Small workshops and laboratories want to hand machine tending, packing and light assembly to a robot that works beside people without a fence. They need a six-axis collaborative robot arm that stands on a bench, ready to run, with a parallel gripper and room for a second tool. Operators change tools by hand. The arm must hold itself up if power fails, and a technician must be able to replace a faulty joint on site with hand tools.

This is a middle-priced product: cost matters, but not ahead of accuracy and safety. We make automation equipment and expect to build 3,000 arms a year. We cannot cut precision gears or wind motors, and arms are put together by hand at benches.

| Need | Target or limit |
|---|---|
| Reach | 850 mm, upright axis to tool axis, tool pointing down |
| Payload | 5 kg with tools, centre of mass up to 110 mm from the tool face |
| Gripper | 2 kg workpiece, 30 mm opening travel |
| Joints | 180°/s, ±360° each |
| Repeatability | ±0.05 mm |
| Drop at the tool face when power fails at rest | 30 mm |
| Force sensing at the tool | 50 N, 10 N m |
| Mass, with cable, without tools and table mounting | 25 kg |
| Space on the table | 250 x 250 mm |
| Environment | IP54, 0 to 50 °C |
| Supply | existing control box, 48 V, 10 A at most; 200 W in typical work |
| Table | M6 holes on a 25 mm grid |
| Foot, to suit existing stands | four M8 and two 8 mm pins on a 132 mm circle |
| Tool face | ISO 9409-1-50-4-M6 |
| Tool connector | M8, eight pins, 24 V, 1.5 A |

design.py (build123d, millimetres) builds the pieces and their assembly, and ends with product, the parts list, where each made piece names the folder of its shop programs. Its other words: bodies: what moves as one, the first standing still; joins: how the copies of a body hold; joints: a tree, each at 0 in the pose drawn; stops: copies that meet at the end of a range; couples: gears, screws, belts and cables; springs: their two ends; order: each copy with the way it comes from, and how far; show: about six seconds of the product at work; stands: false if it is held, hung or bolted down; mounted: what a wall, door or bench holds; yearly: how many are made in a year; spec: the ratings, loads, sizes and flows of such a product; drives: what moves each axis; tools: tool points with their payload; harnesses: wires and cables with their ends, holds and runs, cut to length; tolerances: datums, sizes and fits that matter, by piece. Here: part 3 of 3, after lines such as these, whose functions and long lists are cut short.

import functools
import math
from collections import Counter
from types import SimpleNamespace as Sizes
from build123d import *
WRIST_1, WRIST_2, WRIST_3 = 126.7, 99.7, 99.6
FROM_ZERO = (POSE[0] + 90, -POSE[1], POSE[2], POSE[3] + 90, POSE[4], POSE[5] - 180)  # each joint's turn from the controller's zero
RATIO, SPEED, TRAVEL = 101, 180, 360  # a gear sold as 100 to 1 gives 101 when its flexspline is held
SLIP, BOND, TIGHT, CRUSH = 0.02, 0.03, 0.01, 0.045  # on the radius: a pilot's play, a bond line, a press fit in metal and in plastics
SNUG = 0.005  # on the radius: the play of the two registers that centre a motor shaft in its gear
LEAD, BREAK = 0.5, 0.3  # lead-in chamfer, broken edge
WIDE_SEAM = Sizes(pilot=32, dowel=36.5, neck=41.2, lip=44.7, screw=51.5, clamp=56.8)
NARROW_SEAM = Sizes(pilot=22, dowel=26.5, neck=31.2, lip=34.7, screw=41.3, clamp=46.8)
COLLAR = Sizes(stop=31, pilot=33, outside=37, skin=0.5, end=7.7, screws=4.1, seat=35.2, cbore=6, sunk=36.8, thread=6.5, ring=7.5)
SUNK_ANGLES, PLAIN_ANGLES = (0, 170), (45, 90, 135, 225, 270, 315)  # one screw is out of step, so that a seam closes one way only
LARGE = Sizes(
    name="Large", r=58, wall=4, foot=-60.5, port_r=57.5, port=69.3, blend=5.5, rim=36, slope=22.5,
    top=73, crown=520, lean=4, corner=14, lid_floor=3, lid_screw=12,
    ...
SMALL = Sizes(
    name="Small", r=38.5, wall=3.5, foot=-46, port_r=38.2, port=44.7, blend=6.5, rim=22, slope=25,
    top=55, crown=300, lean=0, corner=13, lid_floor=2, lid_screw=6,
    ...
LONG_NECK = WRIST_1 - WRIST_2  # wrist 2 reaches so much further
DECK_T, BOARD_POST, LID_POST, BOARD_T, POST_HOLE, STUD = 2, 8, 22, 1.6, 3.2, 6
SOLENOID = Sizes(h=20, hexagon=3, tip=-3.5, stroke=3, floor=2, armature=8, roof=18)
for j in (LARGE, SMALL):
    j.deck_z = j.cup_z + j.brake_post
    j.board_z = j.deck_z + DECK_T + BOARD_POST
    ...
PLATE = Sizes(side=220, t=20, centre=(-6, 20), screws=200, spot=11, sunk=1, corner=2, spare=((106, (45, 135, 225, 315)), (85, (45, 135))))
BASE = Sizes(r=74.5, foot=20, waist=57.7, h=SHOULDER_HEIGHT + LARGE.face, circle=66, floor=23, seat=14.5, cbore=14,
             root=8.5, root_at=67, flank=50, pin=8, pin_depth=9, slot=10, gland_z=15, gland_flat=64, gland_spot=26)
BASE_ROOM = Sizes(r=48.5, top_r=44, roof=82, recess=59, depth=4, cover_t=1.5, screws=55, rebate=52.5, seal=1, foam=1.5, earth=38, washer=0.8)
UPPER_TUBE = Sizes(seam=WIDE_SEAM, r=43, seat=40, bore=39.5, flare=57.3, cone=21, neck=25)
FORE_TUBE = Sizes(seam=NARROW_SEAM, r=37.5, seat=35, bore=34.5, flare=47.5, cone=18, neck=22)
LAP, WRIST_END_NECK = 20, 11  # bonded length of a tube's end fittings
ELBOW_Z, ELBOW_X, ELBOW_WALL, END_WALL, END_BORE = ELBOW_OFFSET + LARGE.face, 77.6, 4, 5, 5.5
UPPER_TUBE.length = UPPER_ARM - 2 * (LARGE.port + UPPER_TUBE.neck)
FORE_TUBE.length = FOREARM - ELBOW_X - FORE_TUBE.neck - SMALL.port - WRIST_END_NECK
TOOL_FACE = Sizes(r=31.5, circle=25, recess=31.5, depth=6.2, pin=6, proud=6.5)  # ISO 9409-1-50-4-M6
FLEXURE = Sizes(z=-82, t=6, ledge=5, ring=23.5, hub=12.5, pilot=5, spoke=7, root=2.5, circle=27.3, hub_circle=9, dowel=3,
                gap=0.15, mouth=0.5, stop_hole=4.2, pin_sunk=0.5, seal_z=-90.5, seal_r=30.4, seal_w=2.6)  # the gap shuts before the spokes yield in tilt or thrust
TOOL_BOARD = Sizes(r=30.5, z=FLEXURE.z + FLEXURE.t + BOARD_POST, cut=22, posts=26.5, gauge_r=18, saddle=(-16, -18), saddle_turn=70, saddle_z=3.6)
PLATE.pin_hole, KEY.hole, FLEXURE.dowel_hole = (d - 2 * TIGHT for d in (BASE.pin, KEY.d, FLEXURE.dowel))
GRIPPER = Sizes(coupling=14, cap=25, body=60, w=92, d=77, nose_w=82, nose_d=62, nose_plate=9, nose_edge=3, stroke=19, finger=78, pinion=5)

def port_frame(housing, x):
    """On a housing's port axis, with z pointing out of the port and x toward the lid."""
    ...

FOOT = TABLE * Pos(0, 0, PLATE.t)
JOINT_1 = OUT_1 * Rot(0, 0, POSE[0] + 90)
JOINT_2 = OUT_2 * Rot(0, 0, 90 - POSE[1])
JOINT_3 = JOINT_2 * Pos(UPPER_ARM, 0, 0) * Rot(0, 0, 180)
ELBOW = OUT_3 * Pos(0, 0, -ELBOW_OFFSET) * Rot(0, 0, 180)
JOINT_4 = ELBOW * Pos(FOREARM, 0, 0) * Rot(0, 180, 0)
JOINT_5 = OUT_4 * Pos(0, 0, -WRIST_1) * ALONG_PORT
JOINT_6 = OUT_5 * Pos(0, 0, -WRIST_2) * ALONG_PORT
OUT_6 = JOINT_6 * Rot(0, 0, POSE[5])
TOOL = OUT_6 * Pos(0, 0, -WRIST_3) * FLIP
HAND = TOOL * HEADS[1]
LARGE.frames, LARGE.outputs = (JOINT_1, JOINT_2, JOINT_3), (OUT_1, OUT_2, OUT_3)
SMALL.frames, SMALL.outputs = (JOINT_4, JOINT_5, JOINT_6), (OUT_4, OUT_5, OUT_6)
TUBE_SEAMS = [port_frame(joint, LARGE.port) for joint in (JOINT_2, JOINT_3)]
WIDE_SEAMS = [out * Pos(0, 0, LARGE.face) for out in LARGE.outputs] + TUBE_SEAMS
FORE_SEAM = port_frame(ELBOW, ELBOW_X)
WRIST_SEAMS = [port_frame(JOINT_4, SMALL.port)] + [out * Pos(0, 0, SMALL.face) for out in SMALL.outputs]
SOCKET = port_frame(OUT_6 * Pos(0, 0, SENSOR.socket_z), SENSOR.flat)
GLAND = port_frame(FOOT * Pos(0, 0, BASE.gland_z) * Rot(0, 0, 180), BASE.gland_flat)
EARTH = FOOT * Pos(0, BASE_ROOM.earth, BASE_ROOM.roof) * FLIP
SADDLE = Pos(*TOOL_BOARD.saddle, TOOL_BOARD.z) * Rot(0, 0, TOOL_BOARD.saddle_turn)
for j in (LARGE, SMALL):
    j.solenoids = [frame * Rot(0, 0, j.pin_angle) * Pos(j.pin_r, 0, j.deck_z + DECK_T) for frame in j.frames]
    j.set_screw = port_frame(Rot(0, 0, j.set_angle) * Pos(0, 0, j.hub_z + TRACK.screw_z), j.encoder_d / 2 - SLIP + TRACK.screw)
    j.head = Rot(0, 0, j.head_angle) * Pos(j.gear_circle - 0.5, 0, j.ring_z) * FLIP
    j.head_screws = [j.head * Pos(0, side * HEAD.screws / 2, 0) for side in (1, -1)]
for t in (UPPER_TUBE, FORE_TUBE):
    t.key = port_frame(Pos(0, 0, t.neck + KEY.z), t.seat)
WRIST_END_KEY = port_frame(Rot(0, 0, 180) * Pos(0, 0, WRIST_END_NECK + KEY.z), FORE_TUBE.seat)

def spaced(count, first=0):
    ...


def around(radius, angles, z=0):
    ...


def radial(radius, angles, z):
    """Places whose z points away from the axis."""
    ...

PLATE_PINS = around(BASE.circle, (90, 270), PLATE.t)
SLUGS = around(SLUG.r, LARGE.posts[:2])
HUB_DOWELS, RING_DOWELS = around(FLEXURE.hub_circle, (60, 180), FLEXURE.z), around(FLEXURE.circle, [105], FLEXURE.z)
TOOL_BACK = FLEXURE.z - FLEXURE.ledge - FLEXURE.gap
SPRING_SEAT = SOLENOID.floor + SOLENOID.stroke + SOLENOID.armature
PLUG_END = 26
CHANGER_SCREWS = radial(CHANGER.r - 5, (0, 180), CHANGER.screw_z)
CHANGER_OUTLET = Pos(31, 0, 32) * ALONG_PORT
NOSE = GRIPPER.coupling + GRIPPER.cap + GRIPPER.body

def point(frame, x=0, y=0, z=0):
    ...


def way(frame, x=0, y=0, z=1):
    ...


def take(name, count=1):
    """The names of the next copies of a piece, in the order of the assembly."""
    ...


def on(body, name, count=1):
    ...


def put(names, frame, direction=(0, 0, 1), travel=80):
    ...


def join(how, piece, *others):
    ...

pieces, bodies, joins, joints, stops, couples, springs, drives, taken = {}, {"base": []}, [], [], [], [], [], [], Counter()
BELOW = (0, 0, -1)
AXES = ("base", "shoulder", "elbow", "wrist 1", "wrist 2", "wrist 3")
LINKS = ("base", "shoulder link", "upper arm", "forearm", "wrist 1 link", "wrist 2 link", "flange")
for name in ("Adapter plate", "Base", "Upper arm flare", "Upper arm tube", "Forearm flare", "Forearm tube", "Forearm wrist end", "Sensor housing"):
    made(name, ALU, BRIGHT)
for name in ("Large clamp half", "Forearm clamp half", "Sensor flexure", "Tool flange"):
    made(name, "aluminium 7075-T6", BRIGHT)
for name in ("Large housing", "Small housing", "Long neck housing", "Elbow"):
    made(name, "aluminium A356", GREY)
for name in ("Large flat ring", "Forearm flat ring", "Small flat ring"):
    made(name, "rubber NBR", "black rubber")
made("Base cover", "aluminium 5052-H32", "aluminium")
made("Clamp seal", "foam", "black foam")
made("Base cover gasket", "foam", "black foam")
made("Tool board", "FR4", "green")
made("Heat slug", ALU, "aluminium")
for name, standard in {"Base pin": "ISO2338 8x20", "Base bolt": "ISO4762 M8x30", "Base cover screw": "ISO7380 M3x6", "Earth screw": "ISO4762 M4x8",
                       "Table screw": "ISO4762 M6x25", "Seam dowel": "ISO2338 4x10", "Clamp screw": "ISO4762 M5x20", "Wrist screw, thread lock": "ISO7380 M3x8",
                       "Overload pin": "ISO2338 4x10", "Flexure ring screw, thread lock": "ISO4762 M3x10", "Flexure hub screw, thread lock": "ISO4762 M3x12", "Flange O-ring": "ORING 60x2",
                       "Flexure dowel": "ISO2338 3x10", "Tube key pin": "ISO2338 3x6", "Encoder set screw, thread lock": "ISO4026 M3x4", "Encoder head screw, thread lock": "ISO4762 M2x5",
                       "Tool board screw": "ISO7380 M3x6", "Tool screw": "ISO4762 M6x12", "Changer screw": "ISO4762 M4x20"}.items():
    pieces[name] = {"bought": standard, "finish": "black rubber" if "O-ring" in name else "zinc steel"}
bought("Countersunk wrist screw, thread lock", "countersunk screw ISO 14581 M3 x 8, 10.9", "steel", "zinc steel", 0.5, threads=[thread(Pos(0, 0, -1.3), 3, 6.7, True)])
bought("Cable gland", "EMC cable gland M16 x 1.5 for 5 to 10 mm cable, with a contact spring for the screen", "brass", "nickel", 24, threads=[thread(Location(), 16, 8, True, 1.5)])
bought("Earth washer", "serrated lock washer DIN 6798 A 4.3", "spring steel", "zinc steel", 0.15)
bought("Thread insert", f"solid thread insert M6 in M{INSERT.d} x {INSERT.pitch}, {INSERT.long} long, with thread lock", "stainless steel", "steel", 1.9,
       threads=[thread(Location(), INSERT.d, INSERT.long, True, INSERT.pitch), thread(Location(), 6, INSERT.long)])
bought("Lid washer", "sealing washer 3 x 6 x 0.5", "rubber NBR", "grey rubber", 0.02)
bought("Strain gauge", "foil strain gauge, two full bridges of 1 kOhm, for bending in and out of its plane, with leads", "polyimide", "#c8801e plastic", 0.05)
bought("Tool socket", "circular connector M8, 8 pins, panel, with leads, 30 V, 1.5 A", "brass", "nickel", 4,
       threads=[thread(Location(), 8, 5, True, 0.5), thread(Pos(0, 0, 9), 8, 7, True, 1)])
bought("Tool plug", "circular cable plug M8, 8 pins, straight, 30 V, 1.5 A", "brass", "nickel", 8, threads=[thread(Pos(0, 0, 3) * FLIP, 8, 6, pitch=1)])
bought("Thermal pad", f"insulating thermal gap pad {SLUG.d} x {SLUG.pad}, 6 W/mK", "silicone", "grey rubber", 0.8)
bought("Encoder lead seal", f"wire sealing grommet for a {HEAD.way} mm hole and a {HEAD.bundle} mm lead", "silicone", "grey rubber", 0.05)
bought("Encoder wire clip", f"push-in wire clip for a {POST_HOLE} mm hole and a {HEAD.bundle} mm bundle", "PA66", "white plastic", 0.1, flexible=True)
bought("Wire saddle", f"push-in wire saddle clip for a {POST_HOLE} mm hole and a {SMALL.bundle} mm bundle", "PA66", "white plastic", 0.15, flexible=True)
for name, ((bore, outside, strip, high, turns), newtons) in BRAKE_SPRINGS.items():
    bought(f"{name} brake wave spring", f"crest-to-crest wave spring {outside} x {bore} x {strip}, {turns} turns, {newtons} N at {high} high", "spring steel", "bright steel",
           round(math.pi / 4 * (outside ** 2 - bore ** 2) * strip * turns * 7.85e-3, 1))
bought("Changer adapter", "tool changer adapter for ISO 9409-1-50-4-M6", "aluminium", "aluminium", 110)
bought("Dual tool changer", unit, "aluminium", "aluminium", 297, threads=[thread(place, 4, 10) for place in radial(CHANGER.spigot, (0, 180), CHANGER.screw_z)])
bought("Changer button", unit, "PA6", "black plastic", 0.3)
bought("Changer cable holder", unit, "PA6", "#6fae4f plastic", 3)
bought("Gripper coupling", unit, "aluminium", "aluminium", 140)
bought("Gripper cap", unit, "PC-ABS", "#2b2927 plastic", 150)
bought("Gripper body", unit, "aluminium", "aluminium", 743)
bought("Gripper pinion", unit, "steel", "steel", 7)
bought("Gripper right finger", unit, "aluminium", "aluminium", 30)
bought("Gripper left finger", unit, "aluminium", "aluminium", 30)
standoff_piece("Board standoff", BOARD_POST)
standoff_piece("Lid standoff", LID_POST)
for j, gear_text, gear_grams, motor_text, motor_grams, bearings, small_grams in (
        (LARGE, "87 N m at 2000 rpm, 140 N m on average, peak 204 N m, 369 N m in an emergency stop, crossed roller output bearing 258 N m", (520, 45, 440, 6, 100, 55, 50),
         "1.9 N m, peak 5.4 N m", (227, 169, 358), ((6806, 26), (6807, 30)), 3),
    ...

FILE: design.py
def module(k):
    """Bodies, joins, joints and order of one joint module; gives the names that the arm needs of it."""
    j, axis = (LARGE, SMALL)[k // 3], AXES[k]
    frame, n, posts = j.frames[k % 3], j.name, len(j.posts)
    case, out = (LINKS[k + 1], LINKS[k]) if k < 2 else (LINKS[k], LINKS[k + 1])  # at base and shoulder the housing turns
    spin, slip, bolt = f"{axis} rotor", f"{axis} brake star", f"{axis} brake pin"
    shell = on(case, "Long neck housing" if k == 4 else f"{n} housing")
    stack, coils, plate, bore_ring, rear_outer, ring, seal, hat, wear, deck_plate, board, guard, gasket_ring, cover, head = (on(case, f"{n} {part}") for part in (
        "stator", "stator windings", "end plate", "bore snap ring", "rear bearing outer ring", "gear outer ring", "gear seal", "flexspline",
        "wear ring", "brake plate", "drive board", "grommet", "lid gasket", "lid", "output encoder head"))
    shaft, magnets, rear_inner, front_inner, cam, flexible, shaft_ring, motor_ring = (on(spin, f"{n} {part}") for part in (
        "motor shaft", "rotor", "rear bearing inner ring", "front bearing inner ring", "wave generator", "wave generator bearing",
        "shaft snap ring", "motor encoder ring"))
    spring = on(spin, "Shoulder brake wave spring" if axis == "shoulder" else f"{n} brake wave spring")
    flange, tube, front_outer, spline, rollers, output_ring, preload = (on(out, f"{n} {part}") for part in (
        "output flange", "cable tube", "front bearing outer ring", "gear output ring", "gear crossed rollers", "output encoder ring", "bearing wave spring"))
    clips, spacers, linings = (on(spin, f"{n} brake {part}", 2) for part in ("circlip", "spacer", "friction washer"))
    star, wire_clips = on(slip, f"{n} brake star"), [*on(case, f"{n} wire clip", 2), on(case, "Encoder wire clip")]
    solenoid, pin_spring, pin, seat = on(case, f"{n} brake solenoid"), on(case, f"{n} brake pin spring"), on(bolt, f"{n} brake pin"), j.solenoids[k % 3]
    lead_seal = on(case, "Encoder lead seal")
    cooling = [on(case, name, len(SLUGS)) for name in ("Heat slug", "Thermal pad")] if j is LARGE else []

    join("glue", stack, shell)
    join("glue", shaft, magnets)
    join("glue", gasket_ring, cover)
    for slug, pad in zip(*cooling):
        join("glue", slug, deck_plate, pad)
    join("press", shaft, cam, rear_inner, front_inner)
    join("press", shell, wear, lead_seal)
    join("press", tube, flange)
    join("press", output_ring, spline)
    join("snap", deck_plate, *wire_clips)
    join("snap", shaft, shaft_ring, *clips)
    join("snap", plate, bore_ring)
    line = {"at": point(frame), "axis": way(frame)}
    joints.append({"name": axis, "type": "hinge", "on": LINKS[k], "moves": LINKS[k + 1], **line, "range": [-TRAVEL - FROM_ZERO[k], TRAVEL - FROM_ZERO[k]]})
    joints.append({"name": spin, "type": "hinge", "on": case, "moves": spin, **line})
    joints.append({"name": slip, "type": "hinge", "on": spin, "moves": slip, **line, "holds_by": [linings[0], star]})
    joints.append({"name": bolt, "type": "slide", "on": case, "moves": bolt, "at": point(seat), "axis": way(frame, *BELOW), "range": [0, SOLENOID.stroke]})
    stops.extend({"joint": bolt, "at": end, "between": [pin, solenoid]} for end in (0, SOLENOID.stroke))
    springs.append({"copy": pin_spring, "from": [case, point(seat, z=SOLENOID.roof)], "to": [bolt, point(seat, z=SPRING_SEAT)]})
    couples.append({"follows": spin, "drive": axis, "ratio": -RATIO if k < 2 else RATIO, "between": [flexible, spline], "unit": True})
    # Rated is the gear's limit for the average torque, which the motor gives at 75% efficiency; peak is the controller's limit.
    drives.append({"joint": axis, "by": [stack, magnets], "rated": j.rated, "peak": j.peak, "speed": SPEED, "brake": True})

    steps = [
        {"group": f"{axis} end plate", "steps": [{"put": [plate]}, put([rear_outer, rear_inner], frame, BELOW), put(bore_ring, frame, BELOW),
                                                 put(on(case, f"{n} end plate O-ring"), frame)]},
        {"group": f"{axis} shaft", "steps": [{"put": [shaft]}, put(f"@{axis} end plate", frame), put(shaft_ring, frame), put(magnets, frame)]},
        # The encoder ring is pressed on before the flexspline is fitted: a tube anvil then backs the output ring itself, and the crossed rollers bear none of the force.
        {"group": f"{axis} gear", "steps": [{"put": [spline, rollers, ring, seal]}, put(output_ring, frame, BELOW), put(hat, frame), put([cam, flexible], frame, BELOW)]},
        {"group": f"{axis} output", "steps": [{"put": [flange]}, put(preload, frame), put(tube, frame)]},
        # Anaerobic flange sealant keeps the grease in: it goes on both faces of the flexspline's brim and between the gear and the output flange.
        {"group": f"{axis} joint", "steps": [
            {"put": [shell]}, put([stack, coils], frame, BELOW), put(f"@{axis} shaft", frame, BELOW, 100),
            *[put(part, frame, BELOW) for part in (f"@{axis} gear", on(case, f"{n} gear screw", j.screws), [front_outer, front_inner],
                                                   head, on(case, "Encoder head screw, thread lock", 2), wear)],
            put(f"@{axis} output", frame, BELOW, 110), put(on(out, f"{n} output screw, thread lock", j.screws), frame, BELOW),
            *[put(part, frame) for part in (lead_seal, clips[0], spring, spacers[0], linings[0], star, linings[1], spacers[1], clips[1], on(case, f"{n} plate standoff", posts),
                                            deck_plate, wire_clips, on(case, "Board standoff", posts), [solenoid, pin, pin_spring], motor_ring)],
            put(on(spin, "Encoder set screw, thread lock"), frame * j.set_screw, travel=50),
            *[put(part, frame) for part in (*cooling, board, guard, on(case, "Lid standoff", posts))]]}]
    closing = [{"group": f"{axis} lid", "steps": [{"put": [cover]}, put(gasket_ring, frame, BELOW)]},
               put(f"@{axis} lid", frame, travel=60), put(on(case, "Lid washer", posts), frame, travel=30), put(on(case, f"{n} lid screw", posts), frame, travel=30)]
    return Sizes(j=j, axis=axis, frame=frame, output=j.outputs[k % 3], steps=steps, closing=closing, group=f"@{axis} joint",
                 shell=shell, flange=flange, board=board, grommet=guard, coils=coils, solenoid=solenoid, clips=wire_clips, head=head)


def clamped(frame, body, size, socket, spigot_piece):
    """The dowel's step, and the steps that close a clamped seam. Every flat ring waits on the barrel beside its seam and is listed when it is rolled on"""
    peg, clamps, seals, screws = on(body, "Seam dowel"), on(body, f"{size} clamp half", 2), on(body, "Clamp seal", 2), on(body, "Clamp screw", 2)
    join("press", peg, socket)
    steps = []
    for half, seal, side in zip(clamps, seals, (1, -1)):
        join("clamp", half, socket, spigot_piece)
        join("glue", seal, half)
        steps += [{"group": half, "steps": [{"put": [half]}, put(seal, frame, (0, -side, 0), 10)]}, put(f"@{half}", frame, (0, side, 0), 70)]
    steps += [put(name, frame, (0, side, 0), 40) for name, side in zip(screws, (1, -1))]
    return put(peg, frame, travel=15), steps + [put(on(body, f"{size} flat ring"), frame, travel=15)]


def screwed(frame, body):
    names = on(body, "Countersunk wrist screw, thread lock", 2) + on(body, "Wrist screw, thread lock", 6)
    return [put(name, frame * place, travel=20) for name, place in zip(names, radial(0, SUNK_ANGLES + PLAIN_ANGLES, 0))] + [put(on(body, "Small flat ring"), frame, travel=10)]


def keyed(fitting, body, frame):
    """A tube's end fitting with its key pin."""
    pin = on(body, "Tube key pin")
    join("press", pin, fitting)
    return {"group": fitting, "steps": [{"put": [fitting]}, put(pin, frame, travel=25)]}


modules = [module(k) for k in range(6)]
seams = [clamped(frame, *rest) for frame, *rest in zip(
    WIDE_SEAMS + [FORE_SEAM], ("base", "shoulder link", "forearm", "upper arm", "upper arm", "forearm"), 5 * ["Large"] + ["Forearm"],
    ("Base-1", "Large housing-1", "Elbow-1", "Large housing-2", "Large housing-3", "Elbow-1"),
    [m.flange for m in modules[:3]] + ["Upper arm flare-1", "Upper arm flare-2", "Forearm flare-1"])]
wrist_seams = [screwed(frame, body) for frame, body in zip(WRIST_SEAMS, LINKS[3:])]
join("press", "Adapter plate-1", "Base pin-1", "Base pin-2")
join("glue", on("upper arm", "Upper arm tube"), *on("upper arm", "Upper arm flare", 2))
join("glue", on("forearm", "Forearm tube"), on("forearm", "Forearm flare"), on("forearm", "Forearm wrist end"))
stop_pins, gauges = on("flange", "Overload pin", 3), on("flange", "Strain gauge", 3)
*hub_dowels, ring_dowel = on("flange", "Flexure dowel", 3)
join("press", on("flange", "Tool flange"), *stop_pins, *hub_dowels)
join("press", "Sensor housing-1", ring_dowel)
join("glue", on("flange", "Sensor flexure"), *gauges)
join("snap", "Gripper coupling-1", "Dual tool changer-1")  # it is hooked under the rod and swung onto a spring latch
fingers = [on(body, f"Gripper {body}") for body in ("right finger", "left finger")]
pinion, rack_rate = on("gripper pinion", "Gripper pinion"), math.radians(GRIPPER.pinion)
OPEN = GRIPPER.stroke / rack_rate
joints.append({"name": "grip", "type": "hinge", "on": "flange", "moves": "gripper pinion", "at": point(HAND, z=NOSE), "axis": way(HAND, *BELOW), "range": [0, OPEN]})
for name, finger, side in zip(("right finger", "left finger"), fingers, (1, -1)):
    joints.append({"name": name, "type": "slide", "on": "flange", "moves": name, "at": point(HAND, z=NOSE), "axis": way(HAND, side, 0, 0), "range": [0, GRIPPER.stroke]})
    stops.extend({"joint": name, "at": end, "between": [finger, "Gripper body-1"]} for end in (0, GRIPPER.stroke))
    couples.append({"follows": name, "drive": "grip", "ratio": rack_rate, "between": [finger, pinion], "unit": True})
drives.append({"joint": "grip", "by": ["Gripper body-1", pinion], "rated": 1.4, "peak": 1.4, "speed": 2600})  # each finger runs free at 225 mm/s, and presses with 140 N at rest

table_screws = take("Table screw", 4)
order = [
    {"put": ["Adapter plate-1"]}, put(table_screws, FOOT), put(take("Base pin", 2), FOOT),
    {"group": "base", "steps": [{"put": ["Base-1"]}, put("Cable gland-1", GLAND), put("Earth washer-1", EARTH, travel=100), put("Earth screw-1", EARTH, travel=100),
                                put("Base cover gasket-1", FOOT, BELOW), put("Base cover-1", FOOT, BELOW), put(take("Base cover screw", 3), FOOT, BELOW)]},
    put("@base", FOOT), put(take("Base bolt", 4), FOOT, travel=120),
    seams[0][0], *modules[0].steps, put(modules[0].group, JOINT_1), *seams[0][1],
    seams[1][0], *modules[1].steps, put(modules[1].group, JOINT_2), *seams[1][1],
    *[keyed(f"Upper arm flare-{k + 1}", "upper arm", TUBE_SEAMS[k] * UPPER_TUBE.key) for k in range(2)],
    {"group": "upper tube", "steps": [{"put": ["Upper arm tube-1"]}, *[put(f"@Upper arm flare-{k + 1}", TUBE_SEAMS[k], BELOW) for k in range(2)]]},
    seams[3][0], put("@upper tube", TUBE_SEAMS[0]), *seams[3][1],
    *modules[2].steps, {"group": "elbow with dowel", "steps": [{"put": [modules[2].group]}, seams[4][0]]}, put("@elbow with dowel", TUBE_SEAMS[0]), *seams[4][1],
    {"group": "elbow piece", "steps": [{"put": [on("forearm", "Elbow")]}, seams[2][0], seams[5][0]]}, put("@elbow piece", JOINT_3, BELOW), *seams[2][1],
    keyed("Forearm flare-1", "forearm", FORE_SEAM * FORE_TUBE.key), keyed("Forearm wrist end-1", "forearm", WRIST_SEAMS[0] * WRIST_END_KEY),
    {"group": "fore tube", "steps": [{"put": ["Forearm tube-1"]}, put("@Forearm flare-1", FORE_SEAM, BELOW), put("@Forearm wrist end-1", FORE_SEAM)]},
    put("@fore tube", FORE_SEAM), *seams[5][1],
    *[step for m, frame, closing in zip(modules[3:], WRIST_SEAMS, wrist_seams) for step in (*m.steps, put(m.group, frame, BELOW), *closing)],
    {"group": "tool plate", "steps": [{"put": ["Tool flange-1"]}, put(on("flange", "Thread insert", 4), TOOL), put(stop_pins + hub_dowels, OUT_6), put(on("flange", "Flange O-ring"), OUT_6)]},
    {"group": "sensing flange", "steps": [
        {"put": [on("flange", "Sensor housing")]}, put(ring_dowel, OUT_6), put("Sensor flexure-1", OUT_6), put(gauges, OUT_6), put(on("flange", "Flexure ring screw, thread lock", 6), OUT_6),
        put("@tool plate", OUT_6, BELOW), put(on("flange", "Flexure hub screw, thread lock", 6), OUT_6), put(on("flange", "Board standoff", 3), OUT_6),
        put(on("flange", "Tool board"), OUT_6), put(on("flange", "Tool board screw", 3), OUT_6), put(on("flange", "Wire saddle"), OUT_6), put(on("flange", "Tool socket"), SOCKET)]},
    put("@sensing flange", TOOL), *wrist_seams[3],
    *[step for m in modules for step in m.closing],
    put(on("flange", "Changer adapter"), TOOL), put(on("flange", "Tool screw", 4), TOOL),
    put([on("flange", "Dual tool changer"), on("flange", "Changer cable holder"), *on("flange", "Changer button", 2)], TOOL, travel=30),
    *[put(name, TOOL * place, travel=25) for name, place in zip(on("flange", "Changer screw", 2), CHANGER_SCREWS)],
    put(on("flange", "Tool plug"), SOCKET), put([on("flange", f"Gripper {part}") for part in ("coupling", "cap", "body")] + [pinion, *fingers], HAND, travel=20)]

# ---- Wiring
# 48 V, 4.2 A typical, limited to 10 A by the control box, which shares this among the joints, comes through the arm cable and passes from drive board
# to drive board in AWG16. The wrist, in AWG22, hangs on the elbow board's slow 5 A fuse (J8), the tool board on its own 2 A fuse. Supply and RS-485 are
# twisted as a star quad, each pair on a diagonal; the arm cable's screen ends in the gland. The stop button on the pendant slows the arm and then opens
# the box's contactors: the rail falls, the bridges stop and the springs drop all six brake pins.
# Each drive board makes 12 V, 0.3 A (gate drivers and brake, behind the second processor's switch), 5 V, 0.1 A (the motor encoder's reader, on its
# underside) and 3.3 V, 0.1 A (processors, bus, output encoder on J7). Its bridge feeds the motor through J5 (large 12 A, 13 A peak; small 1.3 A,
# 2.6 A peak), and a low-side switch the solenoid through J6 (0.17 A). The tool board makes 24 V, 1.5 A, 2 A peak for the tool socket (J2), and 2.5 V
# for the six gauge bridges (J3 to J5). There is no fan.
SOCKETS = {"port power": "J1", "port bus": "J2", "shaft power": "J3", "shaft bus": "J4", "motor": "J5", "brake": "J6", "encoder": "J7", "wrist power": "J8"}
RAIL_NAMES = {3: "+48V_WRIST>+48V", 6: "+48V>+48V_IN"}  # where a fuse parts the rail
TRUNK = (("+48V", "power.1", "red"), ("GND", "power.2", "black"), ("BUS_A", "bus.1", "white"), ("BUS_B", "bus.2", "black"))
TRUNK_WIRE = (("AWG16", 10), ("AWG16", 10), ("AWG16", 10), ("AWG22", 4.6), ("AWG22", 3.4), ("AWG22", 2.1), ("AWG22", 0.9))  # into each board
ENCODER_PINS = (("+3V3", "red"), ("GND", "black"), ("ENC_CLK", "yellow"), ("ENC_DATA", "white"))
FREE_LENGTH = {"Large stator": 41, "Large motor": 58, "Large brake": 42, "Large shaft power": 70, "Large shaft bus": 70, "Large port power": 62, "Large port bus": 60,
               "Large wrist power": 66, "Large head": 72, "Large encoder": 70, "Small stator": 31, "Small motor": 50, "Small brake": 33, "Small shaft power": 42,
               "Small shaft bus": 44, "Small port power": 44, "Small port bus": 45, "Small head": 55, "Small encoder": 50,
               "outside": 145, "jacket": 34, "earth": 95, "base": 300, "shoulder": 325, "elbow": 370, "wrist 1": 525, "wrist 2": 168, "wrist 3": 180,
               "flange": 166, "saddle": 15, "gauge": 56, "socket": 19, "tool": 140, "gripper": 27}


def gauge_nets(k):
    """Supply, the bridges for bending out of and in the flexure's plane, return."""
    return ["+2V5", *(f"{bridge}{k}_{sign}" for bridge in ("LIFT", "SIDE") for sign in "PN"), "GND"]


def plug_end(m, ref, **more):
    return {"board": m.board, "ref": ref, **more}


def arch(m, start, plug, share=1):
    """Points over a board, from where the wires come up to their plug."""
    start, end, low = Vector(*start), Vector(*m.j.plugs[plug]), m.j.board_z + BOARD_T
    return [point(m.frame * Pos(start + (end - start) * along), z=low + share * height * m.j.arch) for along, height in ((0.05, 0.72), (0.5, 1), (0.95, 0.82))]


def trunk_end(m, side, tag, fused=False):
    """Plugs, hold and branches where the trunk meets a board: through the grommet over the hollow shaft, or the clip by the port."""
    j, hold = m.j, f"{tag} hold"
    piece, x, z = (m.grommet, 0, j.board_z + BOARD_T / 2) if side == "shaft" else (m.clips[0], j.wire_r, j.deck_z)
    power, bus = "wrist power" if fused else f"{side} power", f"{side} bus"
    return Sizes(ends={f"{tag} {plug.split()[1]}": plug_end(m, SOCKETS[plug], keyed="both sockets of a kind carry the same nets") for plug in (power, bus)},
                 holds={hold: {"by": piece, "at": point(m.frame, x, 0, z), "along": way(m.frame)}},
                 runs=[[hold, FREE_LENGTH[f"{j.name} {power}"], *arch(m, (x, 0), power), f"{tag} power"],
                       {"via": [hold, FREE_LENGTH[f"{j.name} {bus}"], *arch(m, (x, 0), bus, 0.85), f"{tag} bus"], "cover": "twisted"}])

def slack_loop(frame, *places):
    """Points of a loop round a joint's axis, each as radius, angle and height; it winds and unwinds as the joint turns."""
    return [point(frame * Rot(0, 0, angle), r, 0, z) for r, angle, z in places]


def trunk_wires(k, start, end):
    size, amps = TRUNK_WIRE[k]
    return [[RAIL_NAMES.get(k, net) if n == 1 else net, start(n, pin), end(n, pin), f"{size if n < 3 else 'AWG26'} flex {colour}", amps if n < 3 else 0.05]
            for n, (net, pin, colour) in enumerate(TRUNK, 1)]


def joint_leads(m):
    j = m.j
    side, outlet, bore = (m.frame * Rot(0, 0, angle) for angle in (j.lead_angle, j.outlet_angle, j.head_angle))
    rise, top = j.wire_r, j.deck_z + DECK_T + SOLENOID.h
    size, amps = ("AWG18 silicone", 12) if j is LARGE else ("AWG22 PTFE", 1.3)
    notch, coil, head_notch = (tuple(around(r, [angle])[0].position)[:2] for r, angle in ((rise, j.lead_angle), (j.pin_r, j.pin_angle), (j.head_wire_r, j.head_angle)))
    return [{"name": f"{m.axis} motor leads", "after": m.board,
             "ends": {"stator": {"on": m.coils, "by": "lead", "at": point(outlet, j.lead_r, 0, j.lead_z), "out": way(outlet, 0, 1, 0), "row": way(outlet, 1, 0, 0)},
                      "board": plug_end(m, SOCKETS["motor"], **({"fitted_in_place": True, "amps": 16} if j is LARGE else {}))},  # the large plug has screw terminals
             "holds": {"clip": {"by": m.clips[1], "at": point(side, rise, 0, j.deck_z), "along": way(side)}},
             "runs": [["stator", FREE_LENGTH[f"{j.name} stator"], point(side, rise - 1, -4, j.lead_z), "clip", FREE_LENGTH[f"{j.name} motor"],
                       *arch(m, notch, "motor", 1.1 if j is LARGE else 1), "board"]],
             "wires": [[f"PHASE_{phase}", f"stator.{n}", f"board.{n}", f"{size} {colour}", amps] for n, (phase, colour) in enumerate(zip("UVW", ("brown", "blue", "grey")), 1)]},
            {"name": f"{m.axis} brake leads", "after": m.board,
             "ends": {"coil": {"on": m.solenoid, "by": "lead", "at": point(m.frame, *coil, top), "out": way(m.frame)}, "board": plug_end(m, SOCKETS["brake"])},
             "runs": [["coil", FREE_LENGTH[f"{j.name} brake"], *arch(m, coil, "brake", SMALL.arch / j.arch), "board"]],
             "wires": [["+12V_SAFE", "coil.1", "board.1", "AWG28 red", 0.17], ["BRAKE_OUT", "coil.2", "board.2", "AWG28 black", 0.17]]},
            {"name": f"{m.axis} encoder leads", "after": m.board,
             "ends": {"head": {"on": m.head, "by": "lead", "at": point(bore, j.gear_circle, 0, j.ring_z), "out": way(bore), "row": way(bore, 0, 1, 0), "pitch": 0.65},
                      "board": plug_end(m, SOCKETS["encoder"], fitted_in_place=True)},
             "holds": {"clip": {"by": m.clips[2], "at": point(bore, j.head_wire_r, 0, j.deck_z), "along": way(bore)}},
             "runs": [{"via": ["head", FREE_LENGTH[f"{j.name} head"], point(bore, j.gear_circle, 0, j.seat_z + j.web), "clip"], "cover": "shrink"},
                      ["clip", FREE_LENGTH[f"{j.name} encoder"], *arch(m, head_notch, "encoder", 0.75), "board"]],
             "wires": [[net, f"head.{n}", f"board.{n}", f"AWG32 PTFE {colour}", 0.04] for n, (net, colour) in enumerate(ENCODER_PINS, 1)]}]


harnesses = [leads for m in modules for leads in joint_leads(m)]
first = trunk_end(modules[0], "shaft", "to")
# The arm cable is 6 m long and goes into the base before the cover; here it ends beside the plate and is laid when the base joint is on
harnesses.append({
    "name": "arm cable", "after": modules[0].group,
    "ends": {"control box": {"by": "open", "at": point(FOOT, -200, -48, -13), "out": way(FOOT, 1, 0.55, 0.35)},
             "jacket": {"by": "strip", "at": point(GLAND, z=-22), "along": way(GLAND, *BELOW)},
             "earth": {"on": "Earth screw-1", "by": "ring M4", "at": point(EARTH, z=BASE_ROOM.washer), "out": way(FOOT, -0.8, -0.6, 0), "row": way(EARTH), "after": "Earth screw-1"}, **first.ends},
    "holds": {"gland": {"by": "Cable gland-1", "at": point(GLAND, z=12), "along": way(GLAND)}, **first.holds},
    "runs": [["control box", FREE_LENGTH["outside"], point(FOOT, -150, -20, 8), "gland", FREE_LENGTH["jacket"], "jacket"],
             {"via": ["jacket", FREE_LENGTH["base"], *slack_loop(FOOT, (24, 225, 16), (26, 300, 22), (20, 360, 38), (8, 400, 60), (0, 0, BASE.h)), "to hold"], "cover": "twisted"},
             ["jacket", FREE_LENGTH["earth"], point(FOOT, -24, 4, 30), point(FOOT, -24, 18, 66), "earth"], *first.runs],
    "cables": [{"kind": "5xAWG16 screened robot cable, two cores being a twisted and screened pair", "d": 10, "from": "control box", "to": "jacket",
                "cores": [[net, str(n), str(n), colour + " AWG26" * (n in (3, 4)), TRUNK_WIRE[0][1] if n < 3 else 0.05]
                          for n, (net, _, colour) in enumerate((*TRUNK, ("PE", "", "green-yellow")), 1)]}],
    "wires": trunk_wires(0, lambda n, pin: f"jacket.{n}", lambda n, pin: f"to {pin}") + [["PE", "jacket.5", "earth.1", "AWG16 green-yellow"]]})
for k, (leaves, enters, through) in enumerate((
        ("port", "shaft", slack_loop(port_frame(JOINT_1, LARGE.port), (8, -50, -18), (22, -130, -9), (26, -180, -7), (27, -240, -7), (27, -300, -7), (26, -355, -8), (19, -410, -12), (0, 0, 0))),
        ("port", "port", [point(joint, LARGE.port) for joint in (JOINT_2, JOINT_3)]),
        ("shaft", "port", [point(ELBOW, z=ELBOW_Z), point(ELBOW, 18, 0, 18), point(ELBOW, ELBOW_X), point(JOINT_4, SMALL.port)]),
        ("shaft", "port", slack_loop(port_frame(JOINT_5, SMALL.port), (0, 0, LONG_NECK), (8, -110, 12), (16, -160, 3), (17, -215, -4), (6, -250, -11))),
        ("shaft", "port", slack_loop(port_frame(JOINT_6, SMALL.port), (0, 0, 0), (7, 70, -10), (17, 95, -9), (21, 140, -4), (22, 180, -3.5), (18, 220, -4), (7, 260, -11)))), 1):
    near, far = trunk_end(modules[k - 1], leaves, "from", k == 3), trunk_end(modules[k], enters, "to")
    harnesses.append({"name": f"{AXES[k]} trunk", "after": modules[k].group if k != 2 else "@elbow with dowel", "ends": near.ends | far.ends, "holds": near.holds | far.holds,
                      "runs": [{"via": ["from hold", FREE_LENGTH[AXES[k]], *through, "to hold"], "cover": "twisted"}, *near.runs, *far.runs],
                      "wires": trunk_wires(k, lambda n, pin: f"from {pin}", lambda n, pin: f"to {pin}")})
last = trunk_end(modules[5], "shaft", "from")
level = TOOL_BOARD.z + BOARD_T + TOOL_BOARD.saddle_z
spiral = slack_loop(OUT_6, (0, 0, 0), (0, 0, SMALL.gear_z), *((r, angle, level + 2) for r, angle in ((9, 100), (18, 105), (25, 125), (26, 155), (25, 190))))
harnesses.append({"name": "flange trunk", "after": "@sensing flange", "ends": {**last.ends, "tool": {"board": "Tool board-1", "ref": "J1", "after": "Tool socket-1"}},
                  "holds": last.holds | {"saddle": {"by": "Wire saddle-1", "at": point(OUT_6, *TOOL_BOARD.saddle, level), "along": way(OUT_6 * SADDLE, 0, -1, 0), "after": "Tool socket-1"}},
                  "runs": [{"via": ["from hold", FREE_LENGTH["flange"], *spiral, "saddle"], "cover": "twisted"}, ["saddle", FREE_LENGTH["saddle"], "tool"], *last.runs],
                  "wires": trunk_wires(6, lambda n, pin: f"from {pin}", lambda n, pin: f"tool.{n}")})
TOOL_PINS = tuple(zip(("TOOL_A", "TOOL_B", "IN1", "IN0", "+24V_TOOL", "DO1_OUT", "DO0_OUT", "GND"), ("white", "brown", "green", "yellow", "grey", "pink", "blue", "red")))
harnesses.append({"name": "socket leads", "after": "Tool socket-1",
                  "ends": {"socket": {"on": "Tool socket-1", "by": "lead", "at": point(SOCKET, z=-5), "out": way(SOCKET, *BELOW), "row": way(SOCKET, 0, 1, 0), "pitch": 0.9},
                           "board": {"board": "Tool board-1", "ref": "J2", "fitted_in_place": True}},
                  "runs": [["socket", FREE_LENGTH["socket"], "board"]],
                  "wires": [[net, f"socket.{n}", f"board.{n}", f"AWG26 flex {colour}", 1.5 if n in (5, 8) else 0.05] for n, (net, colour) in enumerate(TOOL_PINS, 1)]})
for k, (gauge, place) in enumerate(zip(gauges, around(TOOL_BOARD.gauge_r, spaced(3), FLEXURE.z + FLEXURE.t + 0.3)), 1):
    harnesses.append({"name": f"gauge {k} leads", "after": gauge,
                      "ends": {"gauge": {"on": gauge, "by": "lead", "at": point(OUT_6 * place), "out": way(OUT_6), "row": way(OUT_6 * place, 1, 0, 0), "pitch": 1.5},
                               "board": {"board": "Tool board-1", "ref": f"J{k + 2}", "out": way(OUT_6, *BELOW)}},
                      "runs": [["gauge", FREE_LENGTH["gauge"], *(point(OUT_6 * place, x, y, 4.8) for x, y in ((3, -9), (-4, -16), (-10, -8))), "board"]],
                      "wires": [[net, f"gauge.{n}", f"board.{n}", f"AWG32 PTFE {colour}", 0.01]
                                for n, (net, colour) in enumerate(zip(gauge_nets(k), ("red", "green", "white", "yellow", "blue", "black")), 1)]})
harnesses.append({"name": "tool cable", "after": "Tool plug-1",
                  "ends": {"plug": {"on": "Tool socket-1", "drawn": "Tool plug-1", "by": "M8 8", "at": point(SOCKET, z=PLUG_END), "out": way(SOCKET)},
                           "changer": {"on": "Dual tool changer-1", "by": "lead", "at": point(TOOL * CHANGER_OUTLET), "out": way(TOOL * CHANGER_OUTLET)}},
                  "runs": [["plug", FREE_LENGTH["tool"], point(TOOL, 85, 0, -25), point(TOOL, 92, 0, 5), point(TOOL, 65, 0, 30), "changer"]],
                  "cables": [{"kind": "8x0.14 flex cable", "d": 4.8, "from": "plug", "to": "changer",
                              "cores": [[net, str(n), str(n), colour, 1.5 if n in (5, 8) else 0.05] for n, (net, colour) in enumerate(TOOL_PINS, 1)]}]})
harnesses.append({"name": "gripper leads", "after": "Gripper body-1",  # the changer's own leads and spring pins, which feed these, are left undrawn
                  "ends": {"contacts": {"on": "Gripper coupling-1", "by": "lead", "at": point(HAND, z=GRIPPER.coupling), "out": way(HAND)},
                           "drive": {"on": "Gripper body-1", "by": "lead", "at": point(HAND, z=GRIPPER.coupling + GRIPPER.cap), "out": way(HAND, *BELOW)}},
                  "runs": [["contacts", FREE_LENGTH["gripper"], "drive"]],
                  "wires": [[TOOL_PINS[pin][0], f"contacts.{n}", f"drive.{n}", f"AWG26 flex {TOOL_PINS[pin][1]}", 1.5 if n > 2 else 0.05] for n, pin in enumerate((0, 1, 4, 7), 1)]})


def held(name, datums, *features):
    """Close sizes of a piece; its first datums hold for all of them."""
    tolerances.setdefault(name, {"general": "ISO 2768-mK", "datums": datums, "features": []})["features"] += features


def fit(at, size, **more):
    return {"at": list(at), "size": size, **more}


def level_of(at, band):
    return {"at": list(at), "place": band}


tolerances = {}
for name, frame, seam, side in (
        ("Base", Pos(0, 0, BASE.h), WIDE_SEAM, -1), ("Large housing", port_frame(Location(), LARGE.port), WIDE_SEAM, -1),
        ("Elbow", Pos(0, 0, ELBOW_Z) * Rot(0, 0, 180), WIDE_SEAM, -1), ("Elbow", port_frame(Location(), ELBOW_X), NARROW_SEAM, -1),
        ("Large output flange", Pos(0, 0, LARGE.face), WIDE_SEAM, 1), ("Upper arm flare", Location(), WIDE_SEAM, 1), ("Forearm flare", Location(), NARROW_SEAM, 1)):
    pilot = point(frame, SLIP * (side > 0) - seam.pilot, 0, -1.5)
    held(name, [point(frame, -seam.neck - 1), pilot], fit(pilot, "h7" if side > 0 else "H7"), fit(point(frame, seam.dowel, 0, 3 * side), "H7", position=0.06))
for j, shells in ((LARGE, ["Large housing"]), (SMALL, ["Small housing", "Long neck housing"])):
    rim, pilot, gear_seat = [SLIP - j.gear_r, 0, j.seat_z - 1.5], [j.pitch_r + 0.2 - SNUG, 0, j.gear_z + 0.6], [-j.gear_r, 0, j.seat_z - 1.5]
    register = [j.brim_r - SNUG, 0, j.plate_z - BREAK]
    held(f"{j.name} end plate", [[j.brim_r + 1, 0, j.plate_z], register], fit(register, "h6"), fit(rim, "h7"),
         fit((j.rear[1] / 2, 0, j.rear_z + j.rear[2] / 2), "H7", position=0.025, ra=0.8))
    held(f"{j.name} output flange", [[j.output_circle, 0, j.gear_z], pilot], fit(pilot, "h6"),
         fit((j.front[1] / 2, 0, j.front_z + j.front[2] / 2), "H7", position=0.025, ra=0.8), fit((j.tube[1] / 2 - 2 * TIGHT, 0, j.tube_z + 2), "H6"))
    held(f"{j.name} cable tube", [[sum(j.tube) / 4, 0, j.tube_z]], fit((j.tube[1] / 2, 0, j.tube_z + 2), "h6"))
    for name in shells:
        held(name, [[-j.stator_r - 2, 0, j.seat_z], gear_seat], fit(gear_seat, "H7"), fit((-j.stator_r - BOND, 0, j.stack_z), "H7", position=0.05))
for name, frame in (("Small housing", port_frame(Location(), SMALL.port)), ("Long neck housing", port_frame(Location(), SMALL.port + LONG_NECK)), ("Sensor housing", Pos(0, 0, SMALL.face))):
    bore = point(frame * Rot(0, 0, 22.5), COLLAR.pilot, 0, 2)
    held(name, [point(frame, COLLAR.stop + 1), bore], fit(bore, "H7"))
for name, frame in (("Small output flange", Pos(0, 0, SMALL.face)), ("Forearm wrist end", Location())):
    pilot = point(frame * Rot(0, 0, 22.5), COLLAR.pilot - SLIP, 0, 2)
    held(name, [point(frame, COLLAR.stop), pilot], fit(pilot, "h7"))
for name, t, fittings in (("Upper arm tube", UPPER_TUBE, {"Upper arm flare": UPPER_TUBE.neck}),
                          ("Forearm tube", FORE_TUBE, {"Forearm flare": FORE_TUBE.neck, "Forearm wrist end": WRIST_END_NECK})):
    held(name, [[1 - t.r, 0, 0], [-t.seat, 0, LAP / 2]], *(fit((-t.seat, 0, z), "H8") for z in (LAP / 2, t.length - LAP / 2)))
    for fitting, neck in fittings.items():
        held(fitting, [], fit((2 * BOND - t.seat, 0, neck + LAP / 2), "h8"))
for name, key in (("Upper arm flare", UPPER_TUBE.key), ("Forearm flare", FORE_TUBE.key), ("Forearm wrist end", WRIST_END_KEY)):
    held(name, [], fit(point(key, z=-1.5), "H7"))
held("Adapter plate", [[0, 0, PLATE.t]], *(fit(point(place, z=-2), "H7") for place in PLATE_PINS))
held("Tool flange", [[-TOOL_FACE.circle, 0, -WRIST_3], [TOOL_FACE.recess / 2, 0, 3 - WRIST_3]],  # ISO 9409-1-50-4-M6, then the overload stops
     fit((TOOL_FACE.recess / 2, 0, 3 - WRIST_3), "H7"), fit((TOOL_FACE.r, 0, 3 - WRIST_3), "h8"), fit((TOOL_FACE.circle, 0, 3 - WRIST_3), "H7", position=0.04),
     fit((FLEXURE.pilot - SLIP, 0, FLEXURE.z + 1), "h6"), level_of((FLEXURE.ring, 0, TOOL_BACK), 0.02), level_of((FLEXURE.hub - 1, 0, FLEXURE.z), 0.02),
     *(fit(point(place, z=-2), "H7", position=0.03) for place in HUB_DOWELS + around(FLEXURE.circle, spaced(3, 60), TOOL_BACK)))
held("Sensor housing", [], fit((-COLLAR.stop, 0, FLEXURE.z + 2), "H6"), level_of((FLEXURE.circle, 0, FLEXURE.z), 0.02), level_of((FLEXURE.circle, 0, FLEXURE.z - FLEXURE.ledge), 0.02),
     *(fit(point(place, z=-2), "H7", position=0.03) for place in RING_DOWELS + around(FLEXURE.circle, spaced(3, 60), FLEXURE.z)))
held("Sensor flexure", [[FLEXURE.circle, 0, FLEXURE.z], [COLLAR.stop - SLIP, 0, FLEXURE.z + 3]], fit((COLLAR.stop - SLIP, 0, FLEXURE.z + 3), "h6"),
     fit((FLEXURE.pilot, 0, FLEXURE.z + 3), "H6", position=0.02), *(fit(point(place, z=2), "H7", position=0.03) for place in HUB_DOWELS + RING_DOWELS))

product = {
    "name": "Six-axis collaborative robot arm",
    "yearly": 3000,
    "pieces": pieces, "bodies": bodies, "joins": joins, "joints": joints, "stops": stops, "couples": couples, "springs": springs, "drives": drives,
    # 5 kg in all with its centre of mass up to 110 from the tool face. Further out the controller's payload curve holds the wrists to their rated torque:
    # with this changer and gripper, 2.3 kg in the fingers in any pose.
    "tools": [{"on": "Tool flange-1", "at": point(TOOL), "payload_kg": 5}],
    "tolerances": tolerances, "order": order, "harnesses": harnesses,
    "show": [{"move": {"grip": OPEN, "shoulder": -8, "elbow": -6, "wrist 1": -14}, "seconds": 0.8},
             {"move": {"shoulder": 0, "elbow": 0, "wrist 1": 0}, "seconds": 0.7}, {"move": {"grip": 0.4 * OPEN}, "seconds": 0.4},
             {"move": {"base": 55, "shoulder": -28, "elbow": -15, "wrist 1": -43, "wrist 2": -60}, "seconds": 1.5},
             {"move": {"wrist 3": -90, "elbow": 15, "wrist 1": -13}, "seconds": 1.3}, {"move": {"grip": OPEN}, "seconds": 0.4},
             {"move": {axis: 0 for axis in (*AXES, "grip")}, "seconds": 1.6}],
    "stands": False, "mounted": ["Adapter plate-1", *table_screws],
    "spec": {"grams": 20600 + 2600 + 410 + 1100,  # arm with its cable, adapter plate, tool changer, gripper
             "volts": 48, "watts": 200, "ip": 54, "celsius": [0, 50], "mates": [["Tool flange-1", "PCD 50"], ["Base-1", "PCD 132"]]},
}
